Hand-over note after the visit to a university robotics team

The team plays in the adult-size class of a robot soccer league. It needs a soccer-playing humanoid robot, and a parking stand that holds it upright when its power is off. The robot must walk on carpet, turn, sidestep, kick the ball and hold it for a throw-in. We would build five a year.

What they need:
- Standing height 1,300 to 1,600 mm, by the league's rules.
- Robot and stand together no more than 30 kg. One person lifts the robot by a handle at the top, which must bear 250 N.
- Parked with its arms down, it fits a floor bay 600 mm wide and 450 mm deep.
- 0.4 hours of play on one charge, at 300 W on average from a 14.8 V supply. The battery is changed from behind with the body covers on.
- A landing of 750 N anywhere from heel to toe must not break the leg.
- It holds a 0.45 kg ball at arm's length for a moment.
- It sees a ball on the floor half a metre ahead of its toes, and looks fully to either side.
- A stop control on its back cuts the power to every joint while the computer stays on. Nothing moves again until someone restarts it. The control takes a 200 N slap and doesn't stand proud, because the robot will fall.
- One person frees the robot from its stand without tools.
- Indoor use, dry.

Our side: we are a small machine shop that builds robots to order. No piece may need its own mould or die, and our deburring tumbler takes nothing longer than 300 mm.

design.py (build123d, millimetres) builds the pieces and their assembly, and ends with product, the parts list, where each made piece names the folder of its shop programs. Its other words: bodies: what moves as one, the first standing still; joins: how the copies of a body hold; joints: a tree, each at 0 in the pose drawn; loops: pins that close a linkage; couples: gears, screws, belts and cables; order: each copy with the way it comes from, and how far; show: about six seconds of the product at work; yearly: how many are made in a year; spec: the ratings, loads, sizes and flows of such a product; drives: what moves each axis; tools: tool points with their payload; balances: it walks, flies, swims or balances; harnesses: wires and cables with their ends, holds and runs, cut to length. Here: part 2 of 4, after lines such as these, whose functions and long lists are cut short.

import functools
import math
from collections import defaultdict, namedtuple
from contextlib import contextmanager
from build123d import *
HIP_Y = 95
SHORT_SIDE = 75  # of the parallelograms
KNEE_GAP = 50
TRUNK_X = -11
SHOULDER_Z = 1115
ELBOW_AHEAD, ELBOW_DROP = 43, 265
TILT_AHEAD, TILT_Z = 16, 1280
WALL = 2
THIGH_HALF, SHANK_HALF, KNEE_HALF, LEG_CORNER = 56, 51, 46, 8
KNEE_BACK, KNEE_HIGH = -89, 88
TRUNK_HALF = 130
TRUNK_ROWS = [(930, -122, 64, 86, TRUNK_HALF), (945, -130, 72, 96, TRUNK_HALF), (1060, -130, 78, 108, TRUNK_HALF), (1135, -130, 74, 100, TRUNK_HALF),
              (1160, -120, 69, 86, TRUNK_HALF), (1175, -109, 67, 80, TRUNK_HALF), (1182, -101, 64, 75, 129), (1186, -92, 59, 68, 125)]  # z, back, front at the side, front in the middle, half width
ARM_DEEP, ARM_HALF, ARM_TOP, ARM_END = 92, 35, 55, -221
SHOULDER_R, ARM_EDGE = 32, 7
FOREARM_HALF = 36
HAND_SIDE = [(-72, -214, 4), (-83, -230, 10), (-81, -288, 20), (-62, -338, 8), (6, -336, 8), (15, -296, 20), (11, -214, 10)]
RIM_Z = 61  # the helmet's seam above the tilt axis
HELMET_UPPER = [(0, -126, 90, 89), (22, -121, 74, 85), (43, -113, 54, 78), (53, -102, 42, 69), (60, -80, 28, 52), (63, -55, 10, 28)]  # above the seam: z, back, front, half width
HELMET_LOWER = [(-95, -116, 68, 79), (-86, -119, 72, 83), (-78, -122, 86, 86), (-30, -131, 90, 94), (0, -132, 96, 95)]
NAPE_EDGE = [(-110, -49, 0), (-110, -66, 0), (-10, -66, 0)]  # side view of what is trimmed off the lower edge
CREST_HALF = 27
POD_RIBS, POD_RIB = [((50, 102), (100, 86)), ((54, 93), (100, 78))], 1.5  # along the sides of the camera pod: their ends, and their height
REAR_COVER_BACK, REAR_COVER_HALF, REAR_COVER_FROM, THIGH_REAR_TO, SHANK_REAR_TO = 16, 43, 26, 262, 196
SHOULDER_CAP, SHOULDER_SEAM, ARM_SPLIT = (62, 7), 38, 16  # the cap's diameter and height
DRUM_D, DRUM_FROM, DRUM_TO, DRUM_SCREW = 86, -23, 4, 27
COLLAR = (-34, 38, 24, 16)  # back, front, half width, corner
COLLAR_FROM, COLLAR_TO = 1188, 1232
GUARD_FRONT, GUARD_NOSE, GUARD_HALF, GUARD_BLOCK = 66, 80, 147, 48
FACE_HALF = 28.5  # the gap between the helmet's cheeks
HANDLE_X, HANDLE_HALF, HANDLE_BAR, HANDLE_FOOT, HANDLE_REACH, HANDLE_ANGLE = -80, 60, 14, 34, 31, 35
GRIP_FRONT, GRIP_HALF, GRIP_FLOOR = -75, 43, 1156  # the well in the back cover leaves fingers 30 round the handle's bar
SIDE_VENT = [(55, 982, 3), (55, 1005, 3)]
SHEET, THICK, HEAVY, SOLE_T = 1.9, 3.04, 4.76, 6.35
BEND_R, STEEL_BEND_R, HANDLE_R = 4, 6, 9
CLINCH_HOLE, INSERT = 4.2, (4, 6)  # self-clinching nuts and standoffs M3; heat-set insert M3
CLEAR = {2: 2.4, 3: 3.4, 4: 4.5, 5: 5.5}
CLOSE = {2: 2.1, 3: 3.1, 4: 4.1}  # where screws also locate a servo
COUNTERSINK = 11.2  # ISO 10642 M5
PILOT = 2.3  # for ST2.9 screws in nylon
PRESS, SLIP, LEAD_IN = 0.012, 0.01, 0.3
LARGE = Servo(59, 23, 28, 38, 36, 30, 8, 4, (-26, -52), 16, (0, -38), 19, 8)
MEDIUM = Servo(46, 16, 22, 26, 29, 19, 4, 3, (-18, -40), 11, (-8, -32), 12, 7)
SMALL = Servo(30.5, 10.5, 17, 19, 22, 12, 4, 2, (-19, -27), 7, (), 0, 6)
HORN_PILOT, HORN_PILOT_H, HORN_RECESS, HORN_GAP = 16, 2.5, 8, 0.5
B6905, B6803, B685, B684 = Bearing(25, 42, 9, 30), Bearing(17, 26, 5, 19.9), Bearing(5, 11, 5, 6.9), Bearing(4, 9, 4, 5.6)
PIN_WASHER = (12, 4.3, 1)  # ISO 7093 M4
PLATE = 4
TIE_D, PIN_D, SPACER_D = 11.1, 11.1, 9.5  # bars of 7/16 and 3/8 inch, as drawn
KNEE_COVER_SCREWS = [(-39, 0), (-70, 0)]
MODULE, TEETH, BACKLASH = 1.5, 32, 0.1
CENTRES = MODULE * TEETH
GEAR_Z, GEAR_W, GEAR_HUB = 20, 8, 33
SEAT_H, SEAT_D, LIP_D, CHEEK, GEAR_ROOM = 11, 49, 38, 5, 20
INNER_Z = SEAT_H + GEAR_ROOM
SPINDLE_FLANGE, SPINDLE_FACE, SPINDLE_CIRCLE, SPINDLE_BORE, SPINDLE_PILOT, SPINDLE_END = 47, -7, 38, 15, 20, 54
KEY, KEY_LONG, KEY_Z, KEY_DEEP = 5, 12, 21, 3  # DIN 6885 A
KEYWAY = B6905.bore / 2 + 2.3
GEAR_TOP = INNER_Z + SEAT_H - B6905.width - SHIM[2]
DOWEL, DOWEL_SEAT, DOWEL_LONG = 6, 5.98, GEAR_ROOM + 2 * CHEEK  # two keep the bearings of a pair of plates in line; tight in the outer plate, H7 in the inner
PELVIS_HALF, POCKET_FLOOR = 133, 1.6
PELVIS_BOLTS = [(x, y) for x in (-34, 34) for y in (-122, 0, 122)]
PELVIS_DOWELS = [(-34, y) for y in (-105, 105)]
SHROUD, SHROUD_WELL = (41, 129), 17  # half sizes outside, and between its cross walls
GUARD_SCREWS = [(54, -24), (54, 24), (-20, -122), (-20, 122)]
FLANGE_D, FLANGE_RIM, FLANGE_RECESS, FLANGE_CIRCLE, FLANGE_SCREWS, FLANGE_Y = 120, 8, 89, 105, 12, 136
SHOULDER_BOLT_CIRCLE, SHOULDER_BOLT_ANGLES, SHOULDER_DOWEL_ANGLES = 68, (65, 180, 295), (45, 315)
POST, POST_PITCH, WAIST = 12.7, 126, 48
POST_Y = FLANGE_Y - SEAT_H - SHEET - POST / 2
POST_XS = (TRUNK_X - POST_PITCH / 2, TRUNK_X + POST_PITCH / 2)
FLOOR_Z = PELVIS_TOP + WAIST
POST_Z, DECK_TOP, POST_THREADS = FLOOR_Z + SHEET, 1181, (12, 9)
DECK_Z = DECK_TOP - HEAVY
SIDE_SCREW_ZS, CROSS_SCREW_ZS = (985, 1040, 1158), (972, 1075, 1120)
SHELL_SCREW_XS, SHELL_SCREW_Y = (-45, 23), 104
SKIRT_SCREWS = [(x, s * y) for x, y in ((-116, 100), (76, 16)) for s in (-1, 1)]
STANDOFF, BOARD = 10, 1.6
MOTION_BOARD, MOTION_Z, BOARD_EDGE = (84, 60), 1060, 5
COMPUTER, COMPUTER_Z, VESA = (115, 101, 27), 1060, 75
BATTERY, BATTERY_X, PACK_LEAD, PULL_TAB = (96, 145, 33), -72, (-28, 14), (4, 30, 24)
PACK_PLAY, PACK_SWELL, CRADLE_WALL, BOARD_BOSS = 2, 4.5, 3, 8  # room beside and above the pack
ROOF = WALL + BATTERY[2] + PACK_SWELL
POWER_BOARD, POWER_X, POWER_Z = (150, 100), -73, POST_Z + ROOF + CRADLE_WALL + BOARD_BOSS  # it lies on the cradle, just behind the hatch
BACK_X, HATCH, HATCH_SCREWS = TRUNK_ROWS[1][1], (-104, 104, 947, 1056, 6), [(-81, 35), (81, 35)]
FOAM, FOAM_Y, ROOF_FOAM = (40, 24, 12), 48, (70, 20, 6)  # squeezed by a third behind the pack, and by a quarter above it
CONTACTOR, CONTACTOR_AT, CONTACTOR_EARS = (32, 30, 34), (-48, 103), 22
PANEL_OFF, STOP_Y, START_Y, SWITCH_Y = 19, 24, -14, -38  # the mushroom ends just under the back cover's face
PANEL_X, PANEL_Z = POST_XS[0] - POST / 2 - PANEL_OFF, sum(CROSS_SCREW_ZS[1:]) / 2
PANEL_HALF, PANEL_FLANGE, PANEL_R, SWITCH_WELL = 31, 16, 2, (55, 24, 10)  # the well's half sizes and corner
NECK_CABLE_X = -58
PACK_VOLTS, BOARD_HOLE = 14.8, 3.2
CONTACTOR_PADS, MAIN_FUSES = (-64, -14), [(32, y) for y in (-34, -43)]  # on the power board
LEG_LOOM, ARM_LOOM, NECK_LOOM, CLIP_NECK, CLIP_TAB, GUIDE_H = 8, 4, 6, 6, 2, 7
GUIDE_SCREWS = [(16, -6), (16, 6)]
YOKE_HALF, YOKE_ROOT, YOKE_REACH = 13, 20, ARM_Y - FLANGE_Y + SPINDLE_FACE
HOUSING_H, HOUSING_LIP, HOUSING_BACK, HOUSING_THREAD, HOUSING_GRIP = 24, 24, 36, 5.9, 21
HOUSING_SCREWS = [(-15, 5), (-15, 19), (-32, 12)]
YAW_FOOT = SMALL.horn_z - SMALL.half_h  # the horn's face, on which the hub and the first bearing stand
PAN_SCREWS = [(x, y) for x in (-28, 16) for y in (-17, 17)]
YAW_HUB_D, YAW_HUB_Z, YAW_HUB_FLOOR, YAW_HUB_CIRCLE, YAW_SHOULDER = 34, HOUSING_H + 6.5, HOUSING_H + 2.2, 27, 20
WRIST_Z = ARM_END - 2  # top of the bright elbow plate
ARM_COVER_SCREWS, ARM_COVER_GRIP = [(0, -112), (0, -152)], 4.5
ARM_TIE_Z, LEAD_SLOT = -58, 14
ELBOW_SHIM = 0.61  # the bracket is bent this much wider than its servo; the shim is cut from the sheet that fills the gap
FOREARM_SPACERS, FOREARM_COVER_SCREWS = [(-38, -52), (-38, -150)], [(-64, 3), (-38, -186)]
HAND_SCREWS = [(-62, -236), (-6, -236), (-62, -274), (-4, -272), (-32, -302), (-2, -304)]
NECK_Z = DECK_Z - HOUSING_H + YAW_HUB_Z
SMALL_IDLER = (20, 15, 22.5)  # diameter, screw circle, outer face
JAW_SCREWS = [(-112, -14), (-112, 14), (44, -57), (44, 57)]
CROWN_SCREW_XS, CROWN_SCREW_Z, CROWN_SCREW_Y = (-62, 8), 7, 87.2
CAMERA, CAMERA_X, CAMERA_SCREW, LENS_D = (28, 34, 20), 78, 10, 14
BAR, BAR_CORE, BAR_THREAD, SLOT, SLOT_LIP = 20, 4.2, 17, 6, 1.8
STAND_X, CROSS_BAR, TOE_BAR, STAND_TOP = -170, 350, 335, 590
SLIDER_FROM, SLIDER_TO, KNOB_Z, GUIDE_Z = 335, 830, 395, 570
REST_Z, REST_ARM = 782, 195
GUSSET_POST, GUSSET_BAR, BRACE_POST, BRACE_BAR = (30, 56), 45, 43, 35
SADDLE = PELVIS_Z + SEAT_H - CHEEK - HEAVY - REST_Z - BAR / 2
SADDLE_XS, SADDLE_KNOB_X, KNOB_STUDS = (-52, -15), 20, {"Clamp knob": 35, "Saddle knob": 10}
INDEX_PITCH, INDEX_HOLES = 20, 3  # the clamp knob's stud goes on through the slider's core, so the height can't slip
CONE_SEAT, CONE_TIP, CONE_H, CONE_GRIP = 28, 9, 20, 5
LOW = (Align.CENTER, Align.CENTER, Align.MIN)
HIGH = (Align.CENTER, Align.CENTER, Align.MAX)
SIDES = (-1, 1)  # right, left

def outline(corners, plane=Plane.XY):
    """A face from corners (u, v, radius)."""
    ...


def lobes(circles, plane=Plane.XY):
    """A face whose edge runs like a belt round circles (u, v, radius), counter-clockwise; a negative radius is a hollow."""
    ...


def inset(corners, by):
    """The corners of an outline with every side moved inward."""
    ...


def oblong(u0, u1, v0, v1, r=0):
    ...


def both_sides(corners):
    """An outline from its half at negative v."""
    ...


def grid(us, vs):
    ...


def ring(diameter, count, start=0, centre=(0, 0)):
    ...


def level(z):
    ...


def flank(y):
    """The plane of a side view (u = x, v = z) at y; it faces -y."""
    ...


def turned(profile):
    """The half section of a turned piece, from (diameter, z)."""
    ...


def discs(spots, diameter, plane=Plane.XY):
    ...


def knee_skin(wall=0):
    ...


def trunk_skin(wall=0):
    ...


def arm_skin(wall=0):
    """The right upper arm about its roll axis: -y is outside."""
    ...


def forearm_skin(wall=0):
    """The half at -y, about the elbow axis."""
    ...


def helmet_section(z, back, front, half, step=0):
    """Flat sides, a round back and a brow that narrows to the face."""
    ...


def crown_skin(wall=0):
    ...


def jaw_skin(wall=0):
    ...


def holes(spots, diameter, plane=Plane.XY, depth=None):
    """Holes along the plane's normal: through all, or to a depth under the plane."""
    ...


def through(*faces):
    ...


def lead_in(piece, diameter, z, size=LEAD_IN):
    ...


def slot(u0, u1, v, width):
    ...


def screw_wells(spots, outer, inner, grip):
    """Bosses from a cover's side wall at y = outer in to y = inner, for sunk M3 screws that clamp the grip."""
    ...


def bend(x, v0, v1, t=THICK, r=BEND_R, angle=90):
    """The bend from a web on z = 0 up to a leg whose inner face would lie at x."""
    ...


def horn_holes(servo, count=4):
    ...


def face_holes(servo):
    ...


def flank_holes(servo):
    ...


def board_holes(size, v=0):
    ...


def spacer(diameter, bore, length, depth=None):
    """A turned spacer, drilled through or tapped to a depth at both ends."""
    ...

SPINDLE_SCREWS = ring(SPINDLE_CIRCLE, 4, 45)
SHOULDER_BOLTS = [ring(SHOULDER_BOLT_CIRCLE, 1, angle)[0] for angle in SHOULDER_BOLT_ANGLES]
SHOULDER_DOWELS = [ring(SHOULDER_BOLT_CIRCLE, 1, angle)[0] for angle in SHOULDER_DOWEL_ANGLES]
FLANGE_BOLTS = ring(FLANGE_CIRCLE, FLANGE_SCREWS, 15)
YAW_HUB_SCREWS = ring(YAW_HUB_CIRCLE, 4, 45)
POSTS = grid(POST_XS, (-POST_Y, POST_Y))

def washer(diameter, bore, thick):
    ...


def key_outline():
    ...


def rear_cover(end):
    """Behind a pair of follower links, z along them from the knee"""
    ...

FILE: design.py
def make_shank_rear_cover():
    return rear_cover(SHANK_REAR_TO)


def make_knee_cover():
    with BuildPart() as cover:
        add(knee_skin())
        add(knee_skin(WALL), mode=Mode.SUBTRACT)
        through(outline(both_sides([(KNEE_BACK - 5, WALL - KNEE_HALF, 0), (19, WALL - KNEE_HALF, 0), (27, 4.5 - KNEE_HALF, 0)])))  # the links swing here
        grooves = [lobes([(x, s * KNEE_GAP / 2, 5) for x in (KNEE_BACK, -SHORT_SIDE)], Plane.XZ) for s in SIDES]
        extrude(grooves, KNEE_HALF - WALL + 0.7, both=True, mode=Mode.SUBTRACT)  # for the pins' screws
        for s in SIDES:
            extrude(discs(KNEE_COVER_SCREWS, 8, flank(s * (LARGE.half_h + PLATE))), KNEE_HALF - 1 - LARGE.half_h - PLATE, dir=(0, s, 0))
        holes(KNEE_COVER_SCREWS, CLEAR[3], Plane.XZ)
    return cover.part


# Geared spindles

def make_spindle():
    with BuildPart() as spindle:
        pilot, seat = SPINDLE_PILOT - 0.04, B6905.bore - SLIP
        revolve(turned([(SPINDLE_BORE, SPINDLE_FACE - 2.5), (pilot, SPINDLE_FACE - 2.5), (pilot, SPINDLE_FACE), (SPINDLE_FLANGE, SPINDLE_FACE), (SPINDLE_FLANGE, -1),
                        (B6905.shoulder, -1), (B6905.shoulder, 0), (seat, 0), (seat, SPINDLE_END - 1), (seat - 2, SPINDLE_END), (SPINDLE_BORE, SPINDLE_END)]), Axis.Z)
        lead_in(spindle, pilot, SPINDLE_FACE - 2.5)
        chamfer([e for e in spindle.edges().filter_by(GeomType.CIRCLE) if abs(2 * e.radius - SPINDLE_BORE) < 1e-3], 0.8)  # spares the loom
        holes(SPINDLE_SCREWS, 4)
        extrude(key_outline(), KEY, mode=Mode.SUBTRACT)
    return spindle.part


def teeth(z, turn=0):
    """The outline of an involute spur gear of 20 degrees."""
    pitch, pressure = CENTRES / 2, math.radians(20)
    base, root, tip = pitch * math.cos(pressure), pitch - 1.25 * MODULE, pitch + MODULE
    involute = lambda angle: math.tan(angle) - angle
    half = lambda r: (math.pi * MODULE / 2 - BACKLASH) / CENTRES + involute(pressure) - involute(math.acos(min(base / r, 1)))
    point = lambda r, angle: Vector(r * math.cos(angle), r * math.sin(angle), z)
    edges = []
    for k in range(TEETH):
        a = math.tau * (k + turn) / TEETH
        for s in SIDES:
            edges += [Edge.make_line(point(root, a + s * half(root)), point(base, a + s * half(base))), Edge.make_three_point_arc(*[point(r, a + s * half(r)) for r in (base, pitch, tip)])]
        edges += [Edge.make_line(point(tip, a - half(tip)), point(tip, a + half(tip))), Edge.make_line(point(root, a + half(root)), point(root, a + math.tau / TEETH - half(root)))]
    return Face(Wire(edges))


def make_spindle_gear():
    with BuildPart() as gear:
        extrude(teeth(GEAR_Z), GEAR_W, dir=(0, 0, 1))
        extrude(discs([(0, 0)], GEAR_HUB, level(B6905.width)), GEAR_TOP - B6905.width)
        holes([(0, 0)], B6905.bore)
        lead_in(gear, B6905.bore, B6905.width)
        through(outline(oblong(0, KEYWAY, -KEY / 2, KEY / 2)))  # DIN 6885 keyway
    return gear.part


def make_servo_gear():
    top = INNER_Z + CHEEK + MEDIUM.half_h - MEDIUM.horn_z
    with BuildPart() as gear:
        extrude(teeth(GEAR_Z), GEAR_W, dir=(0, 0, 1))
        extrude(discs([(0, 0)], MEDIUM.horn_d, level(GEAR_Z)), top - GEAR_Z)
        extrude(discs([(0, 0)], HORN_RECESS - 0.04, level(top)), 1.6)
        lead_in(gear, HORN_RECESS - 0.04, top + 1.6)
        holes(horn_holes(MEDIUM), CLEAR[3])
    return gear.part


def make_gear_spacer():
    return spacer(SPACER_D, CLEAR[4], GEAR_ROOM)


def bearing_seats(piece, spots):
    """Bosses on a plate that lies on z = 0, each with a seat for a 6905 bearing above a lip."""
    extrude(discs(spots, SEAT_D), SEAT_H)
    holes(spots, LIP_D)
    holes(spots, B6905.d - PRESS, level(SEAT_H), B6905.width)
    lead_in(piece, B6905.d - PRESS, SEAT_H)


HIPS = [(0, s * HIP_Y) for s in SIDES]
YAW_SERVO_SCREWS = [(-x, s * (HIP_Y - CENTRES) + y) for s in SIDES for x, y in face_holes(MEDIUM)]


def make_lower_pelvis_plate():
    """Drawn with its bosses up; it is fitted with them down."""
    with BuildPart() as plate:
        extrude(outline(oblong(-42, 42, -PELVIS_HALF, PELVIS_HALF, 9)), CHEEK)
        bearing_seats(plate, HIPS)
        holes(PELVIS_BOLTS, CLEAR[4])
        holes(PELVIS_DOWELS, DOWEL_SEAT)
        holes([(SADDLE_KNOB_X, 0)], 5)
        holes([(0, 0)], CONE_SEAT)
        for s in SIDES:
            extrude(outline(oblong(-26, 26, *sorted((s * 22, s * 62)), 8), level(POCKET_FLOOR)), CHEEK, mode=Mode.SUBTRACT)  # shut under the gears
            through(slot(-3, 3, s * (PELVIS_HALF - 7), 5))  # for a cable tie
    return plate.part


def make_upper_pelvis_plate():
    with BuildPart() as plate:
        back = POST_XS[0] - 9
        extrude(outline(both_sides([(-42, -70, 12), (back, -106, 9), (back, 5 - PELVIS_HALF, 9), (62, 5 - PELVIS_HALF, 9)])), CHEEK)
        bearing_seats(plate, HIPS)
        holes(PELVIS_BOLTS, 4)
        holes(POSTS, CLEAR[5])
        holes(GUARD_SCREWS, 3)
        holes(PELVIS_DOWELS, DOWEL)
        holes(YAW_SERVO_SCREWS, CLOSE[3])
        through(outline(oblong(-24, 24, 1 - SHROUD_WELL, SHROUD_WELL - 1, 8)))
        for s in SIDES:
            holes([(0, s * (HIP_Y - CENTRES))], MEDIUM.horn_d + 2)
            through(outline(oblong(32, 52, *sorted((s * 70, s * 104)), 7)))
    return plate.part


def make_gear_shroud():
    """A wall between the pelvis plates, round their spacers, that shuts both pairs of gears in"""
    with BuildPart() as shroud:
        x, y = SHROUD
        extrude(outline(oblong(-x, x, -y, y, 5 + WALL)), GEAR_ROOM - 0.3)
        through(outline(oblong(WALL - x, x - WALL, -SHROUD_WELL, SHROUD_WELL, 5)))
        for s in SIDES:
            through(outline(oblong(WALL - x, x - WALL, *sorted((s * (SHROUD_WELL + WALL), s * (y - WALL))), 5)))
            extrude(outline(oblong(-5, 5, *sorted((s * (y - 5), s * y)))), 5, mode=Mode.SUBTRACT)  # a cable tie passes
        holes(YAW_SERVO_SCREWS, 7, level(GEAR_ROOM), 2.5)
    return shroud.part


def make_pelvis_guard():
    """z from the top of the pelvis."""
    low = -INNER_Z - CHEEK + 2
    with BuildPart() as guard:
        inside = HIP_Y - GUARD_BLOCK
        plan = both_sides([(-60, -GUARD_HALF, 0), (GUARD_NOSE, -GUARD_HALF, 18), (GUARD_NOSE, -inside - 6, 8), (GUARD_FRONT, -inside + 4, 4)])
        extrude(outline(plan, level(low)), 3 - low)
        through(outline(inset(plan, WALL)))
        split(bisect_by=Plane.YZ.offset(-45), keep=Keep.TOP)
        extrude(outline(oblong(GUARD_SCREWS[0][0] - 6, GUARD_FRONT - 1, -30, 30)), 3)
        extrude([outline(oblong(x - 6, x + 6, *sorted((y - math.copysign(4, y), math.copysign(GUARD_HALF - 1, y))))) for x, y in GUARD_SCREWS[2:]], 3)
        holes(GUARD_SCREWS, CLEAR[3])
        vents = [lobes([(s * HIP_Y + y, low + 9, 3.5), (s * HIP_Y + y, -7, 3.5)], Plane.YZ.offset(GUARD_NOSE)) for s in SIDES for y in (-27, -9, 9, 27)]
        extrude(vents, 4, both=True, mode=Mode.SUBTRACT)
    return guard.part


def make_shoulder_flange():
    with BuildPart() as flange:
        Cylinder(FLANGE_D / 2, FLANGE_RIM, align=LOW)
        holes([(0, 0)], FLANGE_RECESS, level(FLANGE_RIM), FLANGE_RIM - CHEEK)
        bearing_seats(flange, [(0, 0)])
        holes(FLANGE_BOLTS, CLEAR[3])
        holes(SHOULDER_BOLTS, 4)
        holes(SHOULDER_DOWELS, DOWEL_SEAT)
        holes([ring(SHOULDER_BOLT_CIRCLE + 1, 1, s * angle)[0] for s in SIDES for angle in (20, 105, 143)], 15)
    return flange.part


def make_shoulder_gear_plate():
    screws = [(CENTRES - x, y) for x, y in face_holes(MEDIUM)]
    with BuildPart() as plate:
        end = CENTRES - MEDIUM.face_x[1]
        extrude(lobes([(*SHOULDER_BOLTS[1], 6), (0, 0, 27), (*SHOULDER_BOLTS[2], 6), (end, -MEDIUM.face_y, 5), (end, MEDIUM.face_y, 5), (*SHOULDER_BOLTS[0], 6), (0, 0, 27)]), CHEEK)
        bearing_seats(plate, [(0, 0)])
        holes([(CENTRES, 0)], MEDIUM.horn_d + 2)
        holes(SHOULDER_BOLTS, CLEAR[4])
        holes(SHOULDER_DOWELS, DOWEL)
        holes(screws, CLOSE[3])
    return plate.part


# Trunk

def make_waist_spacer():
    return spacer(POST, CLEAR[5], WAIST)


def make_panel_spacer():
    return spacer(SPACER_D, CLEAR[4], PANEL_OFF)


def make_corner_post():
    long = DECK_Z - POST_Z
    with BuildPart() as post:
        Box(POST, POST, long, align=LOW)
        holes([(0, 0)], 5, level(POST_THREADS[0]), POST_THREADS[0])
        holes([(0, 0)], 5, level(long), POST_THREADS[1])
        holes([(0, z - POST_Z) for z in SIDE_SCREW_ZS], 4, Plane.XZ)
        holes([(0, z - POST_Z) for z in CROSS_SCREW_ZS], 4, Plane.YZ)
    return post.part


CRADLE_SCREWS = grid((BATTERY_X - 34, BATTERY_X + 34), [s * (BATTERY[1] / 2 + 9.5) for s in SIDES])
CONTACTOR_SCREWS = [(CONTACTOR_AT[0] + s * CONTACTOR_EARS, CONTACTOR_AT[1]) for s in SIDES]
HANDLE_SCREWS = grid((18 - HANDLE_FOOT, 6 - HANDLE_FOOT), [s * (HANDLE_HALF - HANDLE_BAR / 2) for s in SIDES])


def make_trunk_floor():
    with BuildPart() as floor:
        extrude(outline(both_sides([(-124, -POST_Y - POST / 2, 10), (62, -POST_Y - POST / 2, 6), (62, -50, 10), (84, -24, 6)])), SHEET)
        holes(POSTS, CLEAR[5])
        holes(CRADLE_SCREWS + CONTACTOR_SCREWS + SKIRT_SCREWS, CLINCH_HOLE)
        through(outline(oblong(-12, 40, -88, 88, 10)), *[outline(oblong(u, u + 36, -62, 62, 8)) for u in (-114, -66)])
    return floor.part


def make_trunk_side():
    """About the shoulder axis."""
    with BuildPart() as side:
        half = (POST_PITCH + POST) / 2
        extrude(outline(oblong(-half, half, POST_Z - SHOULDER_Z + 1, DECK_Z - SHOULDER_Z - 1, 4)), SHEET)
        holes([(0, 0)], FLANGE_RECESS)
        holes(FLANGE_BOLTS, CLEAR[3])
        holes([(x - TRUNK_X, z - SHOULDER_Z) for x, z in grid(POST_XS, SIDE_SCREW_ZS)], CLEAR[4])
        for s in SIDES:  # a cross brace stays between the windows
            through(outline([(s * 52, -138, 4), (s * 52, -72, 4), (s * 9, -105, 4)]), outline([(-43, -105 + s * 40, 4), (43, -105 + s * 40, 4), (0, -105 + s * 7, 4)]))
    return side.part


def make_shoulder_deck():
    with BuildPart() as deck:
        extrude(outline(oblong(POST_XS[0] - 8, POST_XS[1] + POST / 2, -POST_Y - POST / 2, POST_Y + POST / 2, 6)), HEAVY)
        holes(POSTS, CLEAR[5])
        holes([(TRUNK_X, 0)], YAW_HUB_D + 2)
        holes([(TRUNK_X - x, y) for x, y in PAN_SCREWS], CLEAR[3])
        holes([(HANDLE_X - x, y) for x, y in HANDLE_SCREWS], 4)
        through(outline(inset(oblong(BACK_X, GRIP_FRONT, -GRIP_HALF, GRIP_HALF), -WALL - 1)))
        holes(grid(SHELL_SCREW_XS, (-SHELL_SCREW_Y, SHELL_SCREW_Y)) + [(NECK_CABLE_X + x, y) for x, y in GUIDE_SCREWS], 3)
        through(outline(oblong(NECK_CABLE_X - 8, NECK_CABLE_X + 8, -16, 16, 6)), *[outline(oblong(-38, 44, *sorted((s * 32, s * 88)), 8)) for s in SIDES])
    return deck.part


def make_handle():
    """Its feet lie toward -x, and the bend begins at x = 0."""
    with BuildPart() as handle:
        inner = HANDLE_HALF - HANDLE_BAR
        for s in SIDES:
            span = sorted((s * inner, s * HANDLE_HALF))
            extrude(outline([(-HANDLE_FOOT, span[0], 3), (0, span[0], 0), (0, span[1], 0), (-HANDLE_FOOT, span[1], 3)]), HEAVY)
            bend(HANDLE_R, *span, HEAVY, HANDLE_R, HANDLE_ANGLE)
        slope = Plane(Pos(0, 0, HEAVY + HANDLE_R) * Rot(0, -HANDLE_ANGLE, 0) * Pos(0, 0, -HEAVY - HANDLE_R))
        bow = [(HANDLE_REACH - 10, -inner, 6), (0, -inner, 0), (0, -HANDLE_HALF, 0), (HANDLE_REACH, -HANDLE_HALF, 12)]
        extrude(outline(both_sides(bow), slope), HEAVY)
        holes(HANDLE_SCREWS, CLEAR[4])
    return handle.part


BOARD_POSTS = board_holes(MOTION_BOARD, MOTION_Z - COMPUTER_Z)
TRAY_SCREWS = grid((-POST_Y, POST_Y), [z - COMPUTER_Z for z in CROSS_SCREW_ZS[::2]])
PANEL_SCREWS = grid([z - PANEL_Z for z in CROSS_SCREW_ZS[1:]], (-POST_Y, POST_Y))


def make_electronics_tray():
    """About the computer's middle; the motion board is level with it."""
    with BuildPart() as tray:
        extrude(outline(oblong(-POST_Y - 6, POST_Y + 6, -104, 67, 4)), SHEET)
        holes(TRAY_SCREWS, CLEAR[4])
        holes(BOARD_POSTS, CLINCH_HOLE)
        holes(grid(*[(-VESA / 2, VESA / 2)] * 2), CLEAR[4])  # VESA 75
        through(outline(oblong(-58, 58, -87, -48, 8)), outline(oblong(-26, 26, -24, 52, 8)), *[outline(oblong(*sorted((s * 80, s * 108)), -90, 52, 8)) for s in SIDES])
    return tray.part


def make_switch_panel():
    """A channel across the rear posts; x points up."""
    with BuildPart() as panel:
        flat, end = PANEL_HALF - PANEL_R, POST_Y + 5.5
        extrude(outline(oblong(-flat, flat, -end, end)), SHEET)
        for s in SIDES:
            bend(s * PANEL_HALF, -end, end, SHEET, PANEL_R)
            extrude(outline([(-end, SHEET + PANEL_R, 0), (end, SHEET + PANEL_R, 0), (end, PANEL_FLANGE, 5), (-end, PANEL_FLANGE, 5)], Plane.YZ.offset(s * PANEL_HALF)), s * SHEET)
        holes(PANEL_SCREWS, CLEAR[4])
        holes([(0, STOP_Y)], 16.2)
        holes([(0, START_Y)], 12.2)
        through(outline(oblong(-6.45, 6.45, SWITCH_Y - 9.6, SWITCH_Y + 9.6)))
    return panel.part


def board(size):
    with BuildPart() as piece:
        extrude(outline(oblong(-size[0] / 2, size[0] / 2, -size[1] / 2, size[1] / 2)), BOARD)
        holes(board_holes(size), BOARD_HOLE)
    return piece.part


def make_power_board():
    with BuildPart() as piece:
        add(board(POWER_BOARD))
        holes(ring(14, 2, 90, CONTACTOR_PADS), 4.4)
        holes(MAIN_FUSES, 2.4)  # for the holders' pegs
    return piece.part


def make_motion_board():
    return board(MOTION_BOARD)


def make_battery_cradle():
    """A tunnel that the pack slides into from the back; its right wall is cut back for the leads, and its roof carries the power board."""
    front, half, back, top = BATTERY[0] / 2, BATTERY[1] / 2 + PACK_PLAY, BACK_X + SHEET - BATTERY_X, ROOF + CRADLE_WALL
    bosses = [(POWER_X - BATTERY_X + v, u) for u, v in board_holes(POWER_BOARD)]
    with BuildPart() as cradle:
        mouth, wide = back + 4, half + CRADLE_WALL
        extrude(outline(oblong(mouth, front + 4, -half - 12, half + 12, 3)), WALL)
        extrude(outline(oblong(mouth, front + 4, -wide, wide)), top)
        rooms = [outline(oblong(-half - flare, half + flare, WALL - flare / 2, ROOF + flare), Plane.YZ.offset(x)) for x, flare in ((mouth, 1.6), (mouth + 4, 0), (front, 0))]
        loft(rooms, ruled=True, mode=Mode.SUBTRACT)
        extrude(outline(oblong(back - 5, PACK_LEAD[0] + 12, WALL, 2 * PACK_LEAD[1], 3), flank(1 - half)), CRADLE_WALL + 1, mode=Mode.SUBTRACT)
        extrude(outline(oblong(-48, 48, 8, ROOF - 6, 6), Plane.YZ.offset(front)), 4, mode=Mode.SUBTRACT)
        extrude(outline(oblong(-34, 36, -52, 52, 8)), WALL, mode=Mode.SUBTRACT)
        for s, (_, z) in zip(SIDES, HATCH_SCREWS):  # above the pads, which so press the hatch's top onto its ledge
            extrude(outline(oblong(back, back + 14, *sorted((s * (half + 2), s * (half + 12)))), level(z - 5)), top - z + 5)
        extrude(discs(bosses, 7, level(top)), BOARD_BOSS)
        holes(bosses, PILOT, level(top + BOARD_BOSS), BOARD_BOSS + 0.6)
        holes([(x - BATTERY_X, y) for x, y in CRADLE_SCREWS], CLEAR[3])
        holes(HATCH_SCREWS, INSERT[0], Plane.YZ.offset(back + 8), 8)
    return cradle.part


def make_battery_hatch():
    """Flush in the back cover, y upward from the trunk's floor"""
    with BuildPart() as hatch:
        u0, u1, low, high, corner = HATCH
        extrude(outline(inset(oblong(u0, u1, low - POST_Z, high - POST_Z, corner), 0.6)), SHEET)
        through(*[slot(s * 14, s * 74, z - POST_Z, 4) for s in SIDES for z in range(1005, 1050, 12)])
        holes(HATCH_SCREWS, CLEAR[3])
    return hatch.part


def foam_pad(long, wide, thick):
    with BuildPart() as pad:
        extrude(outline(oblong(-long / 2, long / 2, -wide / 2, wide / 2, 3)), thick)
    return pad.part


def make_battery_pad():
    return foam_pad(*FOAM)


def make_roof_pad():
    return foam_pad(*ROOF_FOAM)


@functools.cache
def trunk_shell():
    with BuildPart() as shell:
        add(trunk_skin())
        add(trunk_skin(WALL), mode=Mode.SUBTRACT)
        top, tops = TRUNK_ROWS[-1][0], grid(SHELL_SCREW_XS, (-SHELL_SCREW_Y, SHELL_SCREW_Y))
        for x, y in SKIRT_SCREWS:  # ledges under the floor
            ledge = oblong(x - 6, 99, y - 5, y + 5, 1) if x > 0 else oblong(TRUNK_ROWS[1][1] + 1, x + 6, y - 7, y + 7, 1)
            extrude(outline(ledge, level(FLOOR_Z)), -3)
        extrude(discs(tops, 10, level(DECK_TOP)), top - DECK_TOP - 1)
        holes(SKIRT_SCREWS, CLEAR[3], level(FLOOR_Z), 3)
        holes(tops, CLEAR[3], level(top), 10)
        for y in (-TRUNK_HALF - 1, TRUNK_HALF - 7):
            holes([(TRUNK_X, SHOULDER_Z)], FLANGE_D + 2, flank(y), 8)
        extrude(lobes([(NECK_CABLE_X + 6, 0, 18), (TRUNK_X, 0, 30)], level(top)), -10, mode=Mode.SUBTRACT)
    return shell.part


def handle_slots(x0, x1, gap):
    """The back cover slides off past the handle's feet."""
    return [outline(oblong(x0, x1, *sorted((s * (HANDLE_HALF - HANDLE_BAR - gap), s * (HANDLE_HALF + gap)))), level(TRUNK_ROWS[-1][0])) for s in SIDES]


def make_chest_cover():
    with BuildPart() as cover:
        add(trunk_shell())
        split(bisect_by=Plane.YZ.offset(TRUNK_X + 0.3), keep=Keep.TOP)
        through(lobes(SIDE_VENT, Plane.XZ))
        extrude(handle_slots(HANDLE_X + HANDLE_FOOT + 1, TRUNK_X + 6, 0.4), DECK_TOP + 0.4 - TRUNK_ROWS[-1][0])  # tongues that close the slots
    return cover.part


def make_back_cover():
    with BuildPart() as cover:
        add(trunk_shell())
        split(bisect_by=Plane.YZ.offset(TRUNK_X - 0.3), keep=Keep.BOTTOM)
        back = Plane.YZ.offset(BACK_X)
        u, v, corner = SWITCH_WELL
        well = oblong(-u, u, PANEL_Z - v, PANEL_Z + v, corner)
        extrude(outline(inset(well, -WALL), back), PANEL_X - SHEET - 0.5 - BACK_X)  # a collar round the switches takes a fall
        extrude(outline(well, back), PANEL_X - BACK_X, mode=Mode.SUBTRACT)
        extrude(outline(oblong(*HATCH), back), 5, both=True, mode=Mode.SUBTRACT)
        top, inside = HATCH[3], BACK_X + WALL + 0.2
        ledge = [(inside, top - 4, 0), (inside + 2.5, top - 4, 0), (inside + 2.5, top + 8, 0), (inside - 1, top + 8, 0), (inside - 1, top + 0.5, 0), (inside, top + 0.5, 0)]
        extrude(outline(ledge, Plane.XZ), HATCH[1] - HATCH[4], both=True)  # backs the hatch
        extrude(handle_slots(HANDLE_X - 16, TRUNK_X, 1), -8, mode=Mode.SUBTRACT)
    return cover.part


# Arms

DRUM_SCREWS = [(s * 7, s * DRUM_SCREW) for s in SIDES]


def make_shoulder_bracket():
    """Two of them, round the spindle's pilot, are the yoke that carries the arm."""
    with BuildPart() as bracket:
        flat, ear = MEDIUM.horn_z - STEEL_BEND_R, DRUM_SCREW + 6
        extrude(outline([(0.2, -YOKE_ROOT, 2), (flat, -YOKE_ROOT, 0), (flat, YOKE_ROOT, 0), (flat - 3, YOKE_ROOT, 3), (12, ear, 5), (0.2, ear, 2)]), THICK)
        bend(MEDIUM.horn_z, -YOKE_ROOT, YOKE_ROOT, r=STEEL_BEND_R)
        edge = [(YOKE_ROOT, THICK + STEEL_BEND_R, 0), (YOKE_ROOT, 12, 4), (YOKE_HALF, 20, 10), (YOKE_HALF, YOKE_REACH + YOKE_HALF, 10)]
        leg = edge + [(-u, v, r) for u, v, r in reversed(edge)]
        extrude(outline(leg, Plane.YZ.offset(MEDIUM.horn_z)), THICK)
        holes([(0, 0)], SPINDLE_PILOT + 0.2)
        holes(SPINDLE_SCREWS, CLEAR[4])
        holes(DRUM_SCREWS, 3)
        holes([(u, YOKE_REACH + v) for u, v in horn_holes(MEDIUM)], CLEAR[3], Plane.YZ)
    return bracket.part


def make_shoulder_drum():
    """In the yoke's frame."""
    low, top, screws = SPINDLE_FACE - DRUM_TO, SPINDLE_FACE - DRUM_FROM, DRUM_SCREWS
    with BuildPart() as drum:
        extrude(discs([(0, 0)], DRUM_D, level(low)), top - low)
        fillet(drum.edges().sort_by(Axis.Z)[-1], 3)
        holes([(0, 0)], DRUM_D - 2 * WALL, level(top - WALL), 40)
        extrude(discs(screws, 10, level(THICK)), top - THICK - 1)
        holes(screws, 6.5, level(top), top - THICK - 3)
        holes(screws, CLEAR[3])
        extrude(outline(oblong(-MEDIUM.horn_z - 4, MEDIUM.horn_z + 4, -YOKE_ROOT, YOKE_ROOT, 2), level(top)), -WALL, mode=Mode.SUBTRACT)
    return drum.part


def idler_disc(diameter, circle, size, high, bearing):
    with BuildPart() as disc:
        Cylinder(diameter / 2, high, align=LOW)
        chamfer(disc.edges().filter_by(GeomType.CIRCLE), LEAD_IN)
        holes([(0, 0)], bearing.d - 1.5)
        holes([(0, 0)], bearing.d - PRESS, level(high), bearing.width)
        lead_in(disc, bearing.d - PRESS, high)
        holes(ring(circle, 4, 45), size)
    return disc.part


def make_idler_disc():
    return idler_disc(MEDIUM.horn_d, MEDIUM.circle, 3, MEDIUM.horn_z - MEDIUM.half_h - HORN_GAP, B685)


def make_neck_idler_disc():
    return idler_disc(*SMALL_IDLER[:2], 2, SMALL_IDLER[2] - SMALL.half_h - HORN_GAP, B684)


HOUSING_Z = WRIST_Z + YAW_HUB_Z
ARM_PLATE_SCREWS = [(z, x) for x, z in flank_holes(MEDIUM)] + [(-x, HOUSING_Z - z) for x, z in HOUSING_SCREWS]


def make_upper_arm_plate():
    with BuildPart() as plate:
        end = HOUSING_Z - HOUSING_H
        extrude(outline([(-20, 0, 5), (-20, -120, 20), (-8, -160, 20), (9, -190, 10), (9, end, 3), (37, end, 3), (37, -150, 20), (20, -100, 20), (20, 0, 5)]), THICK)
        holes(ARM_PLATE_SCREWS, CLEAR[3])
        holes(ARM_COVER_SCREWS, 3)
        through(outline(oblong(-13, 13, -104, -68, 6)), lobes([(21, -176, 5), (18, -150, 8)]))
        through(*[lobes([(s * 4.5, ARM_TIE_Z - 1.5, 1.5), (s * 4.5, ARM_TIE_Z + 1.5, 1.5)]) for s in SIDES])  # a bridge for a cable tie
    return plate.part

def yaw_housing(plan):
    """Lies on a small servo's face, and carries the two bearings of its hub, one on each side of a lip."""
    with BuildPart() as housing:
        extrude(outline(plan), HOUSING_H)
        holes([(0, 0)], HOUSING_LIP)
        holes([(0, 0)], B6803.d - PRESS, level(HOUSING_H), B6803.width)
        holes([(0, 0)], B6803.d - PRESS, level(YAW_FOOT + B6803.width), YAW_FOOT + B6803.width)
        for z in (0, HOUSING_H):
            lead_in(housing, B6803.d - PRESS, z)
        holes(face_holes(SMALL), CLEAR[2])
        holes(face_holes(SMALL), 4.4, level(HOUSING_H), HOUSING_H - HOUSING_GRIP)
    return housing.part


def make_arm_yaw_housing():
    with BuildPart() as housing:
        half = MEDIUM.half_w
        add(yaw_housing(both_sides([(-HOUSING_BACK, -half, 2), (half, -half, half - 1)])))
        for y in (-half, half - HOUSING_THREAD):
            holes(HOUSING_SCREWS, 3, flank(y), HOUSING_THREAD)
    return housing.part


def make_pan_housing():
    with BuildPart() as housing:
        add(yaw_housing(oblong(-HOUSING_BACK, 22, -22, 22, 5)))
        holes(PAN_SCREWS, 3, level(HOUSING_H), 8)
    return housing.part


def make_bearing_sleeve():
    """Between the inner rings; faced to the measured lip of its housing"""
    return washer(YAW_SHOULDER, B6803.bore + 0.5, HOUSING_H - YAW_FOOT - 2 * B6803.width)


def make_yaw_hub():
    """Its shoulder and the horn hold the inner rings between them, so the servo's shaft carries torque alone."""
    with BuildPart() as hub:
        foot, floor, journal = YAW_FOOT, YAW_HUB_FLOOR, B6803.bore - SLIP
        revolve(turned([(7, foot), (journal, foot), (journal, HOUSING_H), (YAW_SHOULDER, HOUSING_H), (YAW_SHOULDER, HOUSING_H + 1), (YAW_HUB_D, HOUSING_H + 1), (YAW_HUB_D, YAW_HUB_Z), (16.5, YAW_HUB_Z), (16.5, floor), (7, floor)]), Axis.Z)
        lead_in(hub, journal, foot)
        holes(horn_holes(SMALL), CLEAR[2])
        holes(YAW_HUB_SCREWS, 3)
    return hub.part


@functools.cache
def arm_shell():
    cap, rise = SHOULDER_CAP
    with BuildPart() as shell:
        add(arm_skin())
        middle = ARM_TOP - SHOULDER_R - 4
        for s in SIDES:
            loft([discs([(0, middle)], d, Plane.YZ.offset(s * (ARM_DEEP / 2 + x)))[0] for d, x in ((cap + 4, -4), (cap, rise - 4), (cap - 8, rise - 1), (cap - 24, rise))], ruled=True)
        add(arm_skin(WALL), mode=Mode.SUBTRACT)
        extrude(discs([(0, middle)], cap - 12, Plane.YZ), ARM_DEEP / 2 + rise - 3, both=True, mode=Mode.SUBTRACT)
        band = [(-ARM_HALF, 0, 0), (ARM_HALF, 0, 0), (ARM_HALF, ARM_TOP, SHOULDER_R), (-ARM_HALF, ARM_TOP, SHOULDER_R)]
        for s in SIDES:  # seams round the shoulder
            plane = Plane.YZ.offset(s * SHOULDER_SEAM)
            extrude(outline(inset(band, -1), plane) - outline(inset(band, 0.6), plane), 0.6, both=True, mode=Mode.SUBTRACT)
        extrude(outline(oblong(-YOKE_HALF - 3, 60, -22, 80), Plane.YZ), MEDIUM.horn_z + 6, both=True, mode=Mode.SUBTRACT)  # the yoke swings here
    return shell.part


def arm_cover(way):
    with BuildPart() as cover:
        add(arm_shell())
        split(bisect_by=flank(ARM_SPLIT + way * 0.2), keep=Keep.BOTTOM if way > 0 else Keep.TOP)
        screw_wells(ARM_COVER_SCREWS, way * ARM_HALF, way * (MEDIUM.half_w + THICK), ARM_COVER_GRIP)
    return cover.part


def make_outer_arm_cover():
    return arm_cover(-1)


def make_inner_arm_cover():
    return arm_cover(1)


def lead_slot(width, z=0):
    """The arc that the elbow's lead swings in as the arm turns"""
    with BuildSketch(level(z), mode=Mode.PRIVATE) as arc:
        SlotArc(CenterArc((0, 0), 27, 132, 96, mode=Mode.PRIVATE), width)
    return arc.sketch


def make_elbow_plate():
    slot_face = lead_slot(LEAD_SLOT)
    with BuildPart() as plate:
        extrude(outline(oblong(-45, 43, -34, 34, 12)), HEAVY)
        holes(YAW_HUB_SCREWS, CLEAR[3])
        extrude(slot_face, HEAVY, dir=(0, 0, 1), mode=Mode.SUBTRACT)
    return plate.part


def make_elbow_liner():
    """Keeps the lead off the slot's cut edge"""
    wall, rim, bore = lead_slot(LEAD_SLOT - 0.6, 0.3), lead_slot(LEAD_SLOT + 3, HEAVY), lead_slot(LEAD_SLOT - 3)
    with BuildPart() as liner:
        extrude(wall, HEAVY - 0.3, dir=(0, 0, 1))
        extrude(rim, 1, dir=(0, 0, 1))
        extrude(bore, 2 * HEAVY, dir=(0, 0, 1), mode=Mode.SUBTRACT)
    return liner.part


ELBOW_REACH = ELBOW_DROP + WRIST_Z - HEAVY


def make_elbow_bracket():
    """y points forward and z down; the servo lies against the leg at -x."""
    with BuildPart() as bracket:
        legs, back, front = (-MEDIUM.half_h, MEDIUM.half_h + ELBOW_SHIM), -4, ELBOW_AHEAD - 14
        x0, x1, end = legs[0] + BEND_R, legs[1] - BEND_R, ELBOW_REACH + MEDIUM.half_w
        extrude(outline([(x0, back, 0), (-14, -15, 4), (14, -15, 4), (x1, back, 0), (x1, front, 0), (x0, front, 0)]), THICK)
        for s, x in zip(SIDES, legs):
            bend(x, back, front)
            extrude(outline([(back, THICK + BEND_R, 0), (front, THICK + BEND_R, 0), (front, end, 3), (back, end, 5)], Plane.YZ.offset(x)), s * THICK)
        holes(YAW_HUB_SCREWS, CLEAR[3])
        holes([(ELBOW_AHEAD + x, ELBOW_REACH + y) for x, y in face_holes(MEDIUM)], CLEAR[3], Plane.YZ)
    return bracket.part


def make_elbow_shim():
    with BuildPart() as shim:
        extrude(outline(oblong(1 - MEDIUM.back, -14, -MEDIUM.half_w, MEDIUM.half_w, 4)), ELBOW_SHIM)
        holes(face_holes(MEDIUM), CLEAR[3])
    return shim.part


COWL_SCREWS = [(MEDIUM.flank_x[0], s * MEDIUM.flank_z) for s in SIDES]


def make_elbow_cowl():
    with BuildPart() as cowl:
        extrude(discs([(0, 0)], 57, Plane.XZ), 24.5, both=True)
        holes([(0, 0)], 57 - 2 * WALL, Plane.XZ)
        extrude(outline([(-13, -24, 0), (-2, -27.5, 0), (-2, -MEDIUM.half_w, 0), (-13, -MEDIUM.half_w, 0)], Plane.XZ), 18, both=True)
        split(bisect_by=Plane.YZ.offset(-13), keep=Keep.TOP)
        holes(COWL_SCREWS, CLEAR[3], level(-MEDIUM.half_w), 20)
        holes(COWL_SCREWS, 6.5, level(-MEDIUM.half_w - 3), 20)
    return cowl.part


def make_forearm_plate():
    with BuildPart() as plate:
        extrude(outline([(15, 15, 14), (-20, 15, 20), (-70, 8, 5), (-69, -5, 8), (-56, -25, 30), (-56, -208, 8), (-75, -230, 8), (-73, -286, 14), (-62, -312, 8), (5, -312, 6), (7, -292, 14), (4, -222, 8),
                         (-20, -208, 8), (-20, -36, 14), (15, -14, 14)]), SHEET)
        holes(horn_holes(MEDIUM) + FOREARM_SPACERS + HAND_SCREWS, CLEAR[3])
        holes(FOREARM_COVER_SCREWS, CLINCH_HOLE)
        through(lobes([(-38, -130, 10), (-38, -88, 10)]))
    return plate.part


def make_forearm_spacer():
    return spacer(SPACER_D, 3, 2 * MEDIUM.horn_z, 9)


@functools.cache
def make_forearm_cover():
    with BuildPart() as cover:
        add(forearm_skin())
        add(forearm_skin(WALL), mode=Mode.SUBTRACT)
        extrude(outline([(-81, 24, 0), (-20, 0, 0), (-20, -33, 0), (40, -33, 0), (40, 40, 0), (-81, 40, 0)], Plane.XZ), MEDIUM.horn_z - 0.7, mode=Mode.SUBTRACT)  # the elbow passes here
        extrude(outline(oblong(-66, -7, -220, -205), Plane.XZ), MEDIUM.horn_z + SHEET + 0.5, mode=Mode.SUBTRACT)
        screw_wells(FOREARM_COVER_SCREWS, -FOREARM_HALF, -MEDIUM.horn_z - SHEET, 3)
    return cover.part


def make_mirrored_forearm_cover():
    with BuildPart() as cover:
        add(make_forearm_cover())
        mirror(about=Plane.XZ, mode=Mode.REPLACE)
    return cover.part


def make_hand():
    with BuildPart() as hand:
        extrude(outline(HAND_SIDE, Plane.XZ), MEDIUM.horn_z, both=True)
        chamfer([e for end in (0, -1) for e in hand.faces().sort_by(Axis.Y)[end].edges()], 2)
        extrude(outline(inset(HAND_SIDE, 2.5), Plane.XZ), MEDIUM.horn_z - WALL, both=True, mode=Mode.SUBTRACT)
        extrude(outline(oblong(-62, -4, -22, 22, 6), level(HAND_SIDE[0][1])), -5, mode=Mode.SUBTRACT)
        grip = lambda r: lobes([(-48, -325, r), (-22, -325, r)], Plane.XZ)
        extrude(discs(HAND_SCREWS, 7, Plane.XZ) + [grip(6)], MEDIUM.horn_z - 1, both=True)
        through(grip(4))
        holes(HAND_SCREWS, PILOT, Plane.XZ)
    return hand.part


# Neck and head

NECK_REACH = TILT_Z - NECK_Z
COLLAR_SCREWS = [(-6, 32), (12, 32)]
NECK_TIE = (-13, 71)
NECK_SPACERS = [(-1, 61), (20, 61)]


def neck_leg(s, top):
    """One side of the neck's frame: y points forward, and x to the robot's right."""
    extrude(outline(oblong(*sorted((s * 0.5, s * (SMALL.half_h - BEND_R))), -17, 17)), THICK)
    bend(s * SMALL.half_h, -17, 17)
    edge = [(-17, THICK + BEND_R, 0), (17, THICK + BEND_R, 0), (17, 14, 8), (TILT_AHEAD + 12, 56, 8), (TILT_AHEAD + 12, top, 3), (-17, top, 8)]
    extrude(outline(edge, Plane.YZ.offset(s * SMALL.half_h)), s * THICK)
    holes(YAW_HUB_SCREWS, CLEAR[3])
    holes(NECK_SPACERS, CLEAR[3], Plane.YZ)


def make_neck_bracket():
    with BuildPart() as bracket:
        neck_leg(1, NECK_REACH - 13)
        holes([(TILT_AHEAD + y, NECK_REACH + x) for x, y in face_holes(SMALL)], CLOSE[2], Plane.YZ)
        holes(COLLAR_SCREWS, 3, Plane.YZ)
        through(lobes([(NECK_TIE[0] + 2, NECK_TIE[1] + dz, 2) for dz in (-4, 4)], Plane.YZ))  # for a cable tie
    return bracket.part


def make_neck_stay():
    """With the bracket and two spacers it makes a closed frame under the tilt servo"""
    with BuildPart() as stay:
        neck_leg(-1, NECK_SPACERS[0][1] + 5.5)
    return stay.part


def make_neck_spacer():
    return spacer(SPACER_D, 3, 2 * SMALL.half_h, 9)


def make_neck_cable_guide():
    """Under the deck; the head's loom snaps into it"""
    with BuildPart() as guide:
        extrude(lobes([(*GUIDE_SCREWS[1], 4), (0, 0, NECK_LOOM / 2 + 1.5), (*GUIDE_SCREWS[0], 4)]), -3)
        Cylinder(NECK_LOOM / 2 + 1.5, GUIDE_H, align=HIGH)
        holes([(0, 0)], NECK_LOOM)
        through(outline(both_sides([(-6, -3, 0), (0, -1.5, 0)])))
        holes(GUIDE_SCREWS, CLEAR[3])
    return guide.part


def make_neck_collar():
    """z from the neck bracket's underside."""
    back, front, half, corner = COLLAR
    with BuildPart() as collar:
        plan = oblong(back, front, -half, half, corner)
        extrude(outline(plan, level(COLLAR_FROM - NECK_Z)), COLLAR_TO - COLLAR_FROM)
        through(outline(inset(plan, WALL)))
        screw_wells(COLLAR_SCREWS, -half, -SMALL.half_h - THICK, 3)
    return collar.part


HEAD_BOLTS = grid([10], (-9, 9))


def head_leg(x, axis, circle):
    bend(x, -16, 16)
    plane = Plane.YZ.offset(x)
    extrude(outline([(-16, THICK + BEND_R, 0), (16, THICK + BEND_R, 0), (16, 16, 5), (10, axis + 10, 8), (-10, axis + 10, 8), (-16, 16, 5)], plane), math.copysign(THICK, x))
    holes(ring(circle, 4, 45, (0, axis)), CLEAR[2], plane)
    holes(HEAD_BOLTS, CLEAR[3])


def make_head_frame():
    """y points forward and z down."""
    with BuildPart() as frame:
        flat = SMALL.horn_z - BEND_R
        half = [(20, -118, 5), (20, -104, 5), (12, -92, 5), (12, -30, 5), (flat, -16, 0), (flat, 16, 0), (16, 22, 3), (16, 32, 4), (63, 38, 5), (63, 50, 5), (17, 60, 5), (17, 90, 4)]
        extrude(outline(half + [(-u, v, r) for u, v, r in reversed(half)]), THICK)
        head_leg(-SMALL.horn_z, RIM_Z + THICK, SMALL.circle)
        holes([(y, x) for x, y in JAW_SCREWS] + [(s * CAMERA_SCREW, CAMERA_X) for s in SIDES], CLEAR[3])
        through(outline(oblong(-8, 8, 18, 44, 5)))  # the camera's lead passes here
    return frame.part


def make_head_idler_bracket():
    with BuildPart() as bracket:
        flat = SMALL_IDLER[2] - BEND_R
        extrude(outline([(5, -16, 3), (flat, -16, 0), (flat, 16, 0), (5, 16, 3)]), THICK)
        head_leg(SMALL_IDLER[2], RIM_Z, SMALL_IDLER[1])
    return bracket.part


def make_lower_helmet():
    with BuildPart() as jaw:
        add(jaw_skin())
        rim = HELMET_LOWER[-1]
        with BuildPart(mode=Mode.SUBTRACT):  # the room inside, less the ledge and its lugs
            add(jaw_skin(WALL))
            split(bisect_by=level(RIM_Z - WALL), keep=Keep.BOTTOM)
            extrude(helmet_section(0, rim[1] + 10, rim[2] - 10, rim[3] - 10), -WALL - 1)
            lugs = [lobes([(x, y, 4.5), (x * 1.3, y * (1 if x < 0 else 1.4), 4.5)], level(RIM_Z)) for x, y in JAW_SCREWS]
            extrude(lugs, -11, mode=Mode.SUBTRACT)
        holes(JAW_SCREWS, PILOT, level(RIM_Z), 11)
        foot = HELMET_UPPER[0][3] - WALL - 0.1
        lean = (HELMET_UPPER[0][3] - HELMET_UPPER[1][3]) / HELMET_UPPER[1][0]
        for x, s in grid(CROWN_SCREW_XS, SIDES):  # tabs for the upper half
            tab = [(s * (foot - 9), RIM_Z - WALL, 0), (s * foot, RIM_Z - WALL, 0), (s * foot, RIM_Z, 0), (s * (foot - 12 * lean), RIM_Z + 12, 0), (s * (foot - 9), RIM_Z + 12, 0)]
            extrude(outline(tab, Plane.YZ.offset(x)), 5, both=True)
        holes(grid(CROWN_SCREW_XS, [RIM_Z + CROWN_SCREW_Z]), PILOT, Plane.XZ)
        through(outline(oblong(0, 150, -FACE_HALF, FACE_HALF)))
        through(outline(NAPE_EDGE, Plane.XZ))
        extrude(outline(oblong(-24, 24, -80, -47, 8), Plane.YZ), -150, mode=Mode.SUBTRACT)  # the nape clears the leads
    return jaw.part


def make_upper_helmet():
    with BuildPart() as crown:
        add(crown_skin())
        extrude([lobes([(*end, POD_RIB) for end in rib], Plane.XZ) for rib in POD_RIBS], CREST_HALF + POD_RIB, both=True)
        add(crown_skin(WALL), mode=Mode.SUBTRACT)
        extrude(outline(oblong(-60, 84, -40, 40), level(RIM_Z)), -50, mode=Mode.SUBTRACT)
        extrude(outline(oblong(80, 107, -20, 20), level(RIM_Z)), -50, mode=Mode.SUBTRACT)  # it drops over the camera
        holes([(0, RIM_Z + THICK + CAMERA[2] / 2)], LENS_D + 10, Plane.YZ.offset(130), 30)
        spots = grid(CROWN_SCREW_XS, [RIM_Z + CROWN_SCREW_Z])
        for s in SIDES:
            extrude(discs(spots, 6.5, flank(s * CROWN_SCREW_Y)), 5, dir=(0, s, 0), mode=Mode.SUBTRACT)
            extrude(discs(spots, CLEAR[3], flank(s * CROWN_SCREW_Y)), 5, both=True, mode=Mode.SUBTRACT)
    return crown.part


# Parking stand

def bar_section():
    """The corners of the 20 x 20 T-slot section, slot 6."""
    edge, lip = BAR / 2, BAR / 2 - SLOT_LIP
    side = [(edge, 1 - edge), (edge, -SLOT / 2), (lip, -SLOT / 2), (lip, -5.5), (6.8, -5.5), (4.2, -2.9)]
    side += [(u, -v) for u, v in reversed(side)]
    return [(u * c - v * s, u * s + v * c) for c, s in ((1, 0), (0, 1), (-1, 0), (0, -1)) for u, v in side]


def stand_bar(length, along_x=(), along_y=(), tapped_ends=0):
    with BuildPart() as bar:
        extrude(outline([(u, v, 0) for u, v in bar_section()]), length)
        holes([(0, 0)], BAR_CORE, level(length), length)
        for z in (BAR_THREAD, length)[:tapped_ends]:
            holes([(0, 0)], 5, level(z), BAR_THREAD)
        for heights, plane in ((along_x, Plane.YZ), (along_y, Plane.XZ)):
            if heights:
                holes(grid([0], heights), CLEAR[5], plane)
    return bar.part


def make_stand_cross_bar():
    return stand_bar(CROSS_BAR, [CROSS_BAR / 2 + k * BRACE_BAR for k in (-1, 0, 1)])


def make_stand_toe_bar():
    return stand_bar(TOE_BAR, (), [GUSSET_BAR - BAR / 2], 1)


def make_stand_post():
    return stand_bar(STAND_TOP - BAR, [BRACE_POST - BAR / 2, KNOB_Z - BAR, GUIDE_Z - BAR], [z - BAR / 2 for z in GUSSET_POST])


def make_stand_slider():
    index = [KNOB_Z - SLIDER_FROM + k * INDEX_PITCH for k in range(INDEX_HOLES)]
    return stand_bar(SLIDER_TO - SLIDER_FROM, index + [REST_Z - SLIDER_FROM], [REST_Z - SLIDER_FROM - z for z in GUSSET_POST])


def make_stand_arm():
    return stand_bar(REST_ARM, [x - STAND_X - 1.5 * BAR for x in SADDLE_XS], [GUSSET_BAR - BAR / 2], 1)


def make_stand_saddle():
    return stand_bar(SADDLE, tapped_ends=2)


def make_saddle_plate():
    """Two screw heads under the pelvis drop into it, and a knob draws the pelvis down on it"""
    with BuildPart() as plate:
        extrude(outline(oblong(SADDLE_XS[0] - 12, 44, -18, 18, 6)), HEAVY)
        holes([(x, y) for x, y in PELVIS_BOLTS if not y], 8.4)
        holes([(SADDLE_KNOB_X, 0)], 6)
        holes([(0, 0)], 3)
        with Locations(*[(x, 0, HEAVY) for x in SADDLE_XS]):
            CounterSinkHole(CLEAR[5] / 2, COUNTERSINK / 2, counter_sink_angle=90)
    return plate.part


def make_saddle_cone():
    """Leads the pelvis onto the saddle from 9 aside"""
    with BuildPart() as cone:
        foot = CONE_SEAT - 0.6
        revolve(turned([(CLEAR[3], 0), (foot, 0), (foot, CHEEK), (CONE_TIP, CONE_H), (6.2, CONE_H), (6.2, CONE_GRIP), (CLEAR[3], CONE_GRIP)]), Axis.Z)
    return cone.part


GUSSET_BOLTS = grid([0], GUSSET_POST) + [(GUSSET_BAR, 0)]
BRACE_BOLTS = [(-BRACE_BAR, 0), (BRACE_BAR, 0), (0, BRACE_POST)]


def make_stand_gusset():
    """About the crossing of the two bars' axes."""
    with BuildPart() as gusset:
        clear, top, end = BAR / 2 + 1, GUSSET_POST[1] + 9, GUSSET_BAR + 9
        extrude(outline([(-9, clear, 2), (clear, clear, 1), (clear, -9, 2), (end, -9, 3), (end, 9, 3), (9, top, 3), (-9, top, 3)]), THICK)
        holes(GUSSET_BOLTS, CLEAR[5])
    return gusset.part


def make_stand_brace():
    with BuildPart() as brace:
        end, top = BRACE_BAR + 9, BRACE_POST + 9
        extrude(outline([(-end, -9, 3), (end, -9, 3), (end, 9, 3), (9, top, 3), (-9, top, 3), (-end, 9, 3)]), THICK)
        holes(BRACE_BOLTS + [(0, 0)], CLEAR[5])
    return brace.part


# Where each copy goes, in the order of assembly

X, Y, Z = Vector(1, 0, 0), Vector(0, 1, 0), Vector(0, 0, 1)
SIDE_NAMES = {-1: "right", 1: "left"}
SCREW_NAMES = {"ISO7380": "Button screw", "ISO4762": "Cap screw", "ISO10642": "Countersunk screw", "TAPPING": "Tapping screw"}
RATINGS = {LARGE: (14, 28), MEDIUM: (4.8, 9.7), SMALL: (1.8, 3.5)}  # N m without end and at stall, on 14.8 V; sold as 32, 11 and 4 at stall on 16.8 V
places, bodies, fasteners, servos = defaultdict(list), defaultdict(list, trunk=[]), {}, {}
joins, joints, loops, couples, drives, tools, benches = [], [], [], [], [], [], [[]]
marks, clips = {}, {}  # copies that the looms refer to


def frame(origin, z, x):
    return Plane(origin=origin, x_dir=x, z_dir=z).location


def spot(place, *point):
    return (place * Pos(*point)).position


def way(place, *direction):
    return spot(place, *direction) - place.position


def listed(vector):
    return [round(v, 4) + 0.0 for v in vector]


def flipped(place, z=0):
    return place * Pos(0, 0, z) * Rot(180, 0, 0)


def copy_of(piece, place, body):
    places[piece].append(place)
    bodies[body].append(f"{piece}-{len(places[piece])}")
    return bodies[body][-1]


def step(names, source, travel=60):
    benches[-1].append({"put": names, "from": listed(source), "travel": travel} if benches[-1] else {"put": names})


def put(piece, where, body, source=None, travel=60):
    """One copy, or several at once; by default they come down their own z."""
    spots = where if isinstance(where, list) else [where]
    names = [copy_of(piece, place, body) for place in spots]
    step(names, way(spots[0], 0, 0, 1) if source is None else source, travel)
    return names if isinstance(where, list) else names[0]


def fasten(standard, place, spots, z, body, under=False, bright=False, clear=2):
    """Screws whose heads bear at height z of the place, from above or from under it."""
    # Machine screws of the frame and the joints go in with medium threadlocker, which is not listed as a join
    kind, size = standard.split()
    piece = f"{'Stainless screw' if bright else SCREW_NAMES[kind]} {size}"
    fasteners[piece] = {"bought": standard, "finish": "stainless steel" if bright else "blackened steel"}
    return put(piece, [place * Pos(u, v, z) * Rot(180 * under, 0, 0) for u, v in spots], body, travel=float(size.split("x")[1]) + clear)


@contextmanager
def aside(name, source, travel=80):
    """What is put inside this block is built on the bench, and then goes in as one."""
    benches.append([])
    yield
    group = {"group": name, "steps": benches.pop()}
    step(["@" + name], source, travel)
    benches[-1].insert(-1, group)


def clinch(sheet, place, spots, body, under=False):
    """Self-clinching nuts on the top or the underside of a thin sheet that lies on the place."""
    nuts = put("Clinch nut", [place * Pos(u, v, 0 if under else SHEET) * Rot(180 * under, 0, 0) for u, v in spots], body, travel=5)
    joins.extend([nut, sheet, "press"] for nut in nuts)  # the sheet flows into a groove of the shank, which is drawn plain


def bearing(name, place, inner, outer, seat):
    rings = [copy_of(name + " inner ring", place, inner), copy_of(name + " outer ring", place, outer)]
    step(rings, way(place, 0, 0, 1), 15)
    joins.append([rings[1], seat, "press"])
    return rings[0]


def bush(place, body, seat):
    joins.append([put("Link bush", place, body, travel=15), seat, "press"])  # sold oversize for an H7 bore


def cap_pins(place, spots, z, body, bright=False):
    """Screws that draw wide washers onto the ends of pins, from under the place."""
    put("Pin washer", [flipped(place * Pos(u, v, z)) for u, v in spots], body, travel=8)
    fasten("ISO7380 M4x10", place, spots, z - PIN_WASHER[2], body, under=True, bright=bright)


def servo(joint, kind, place, case_body, output_body, source, output_place=None, name=None):
    name = name or {LARGE: "Large servo", MEDIUM: "Medium servo", SMALL: "Small servo"}[kind]
    pair = [copy_of(name + " case", place, case_body), copy_of(name + " output", place if output_place is None else output_place, output_body)]
    step(pair, source)
    servos[joint] = (kind, place, pair)


def hinge(name, on, moves, at, axis, span=None):
    joints.append({"name": name, "type": "hinge", "on": on, "moves": moves, "at": listed(at), "axis": listed(axis), **({"range": list(span)} if span else {})})


def driven(name, on, moves, at, axis, span, speed):
    kind, _, pair = servos[name]
    hinge(name, on, moves, at, axis, span)
    rated, peak = RATINGS[kind]
    drives.append({"joint": name, "by": pair, "rated": rated, "peak": peak, "speed": speed, "brake": False})


def idler(joint, name, place, face, width, case_body, body):
    """A disc and its bearing on the stub behind a servo."""
    kind, _, pair = servos[joint]
    with aside(joint + " idler", way(place, 0, 0, -1), 12):
        disc = put(name + " disc", place * Pos(0, 0, -face), body)
        inner = bearing(name + " bearing", place * Pos(0, 0, -kind.half_h - HORN_GAP - width), case_body, body, disc)
    joins.append([inner, pair[0], "press"])


def clip_on(joint, limb, place, body):
    """A cable clip on a servo's flank."""
    bore, standard = {"Leg": (LEG_LOOM, "ISO7380 M4x8"), "Arm": (ARM_LOOM, "ISO7380 M3x8")}[limb]
    clips[joint] = {"by": put(f"{limb} cable clip", place, body, travel=15), "at": listed(spot(place, CLIP_NECK + bore / 2, 0, bore / 2 + 1))}
    marks[joint] = fasten(standard, place, [(0, 0)], CLIP_TAB, body)[0]


def spindle(place, body, seat):
    bearing("Spindle bearing", flipped(place, B6905.width), body, "trunk", seat)
    put("Spindle", place, body, way(place, 0, 0, -1))
    put("Key", place, body, way(place, 1, 0, 0), 8)
    wheel = put("Spindle gear", place, body)
    put("Shim ring", place * Pos(0, 0, GEAR_TOP), body)
    return wheel
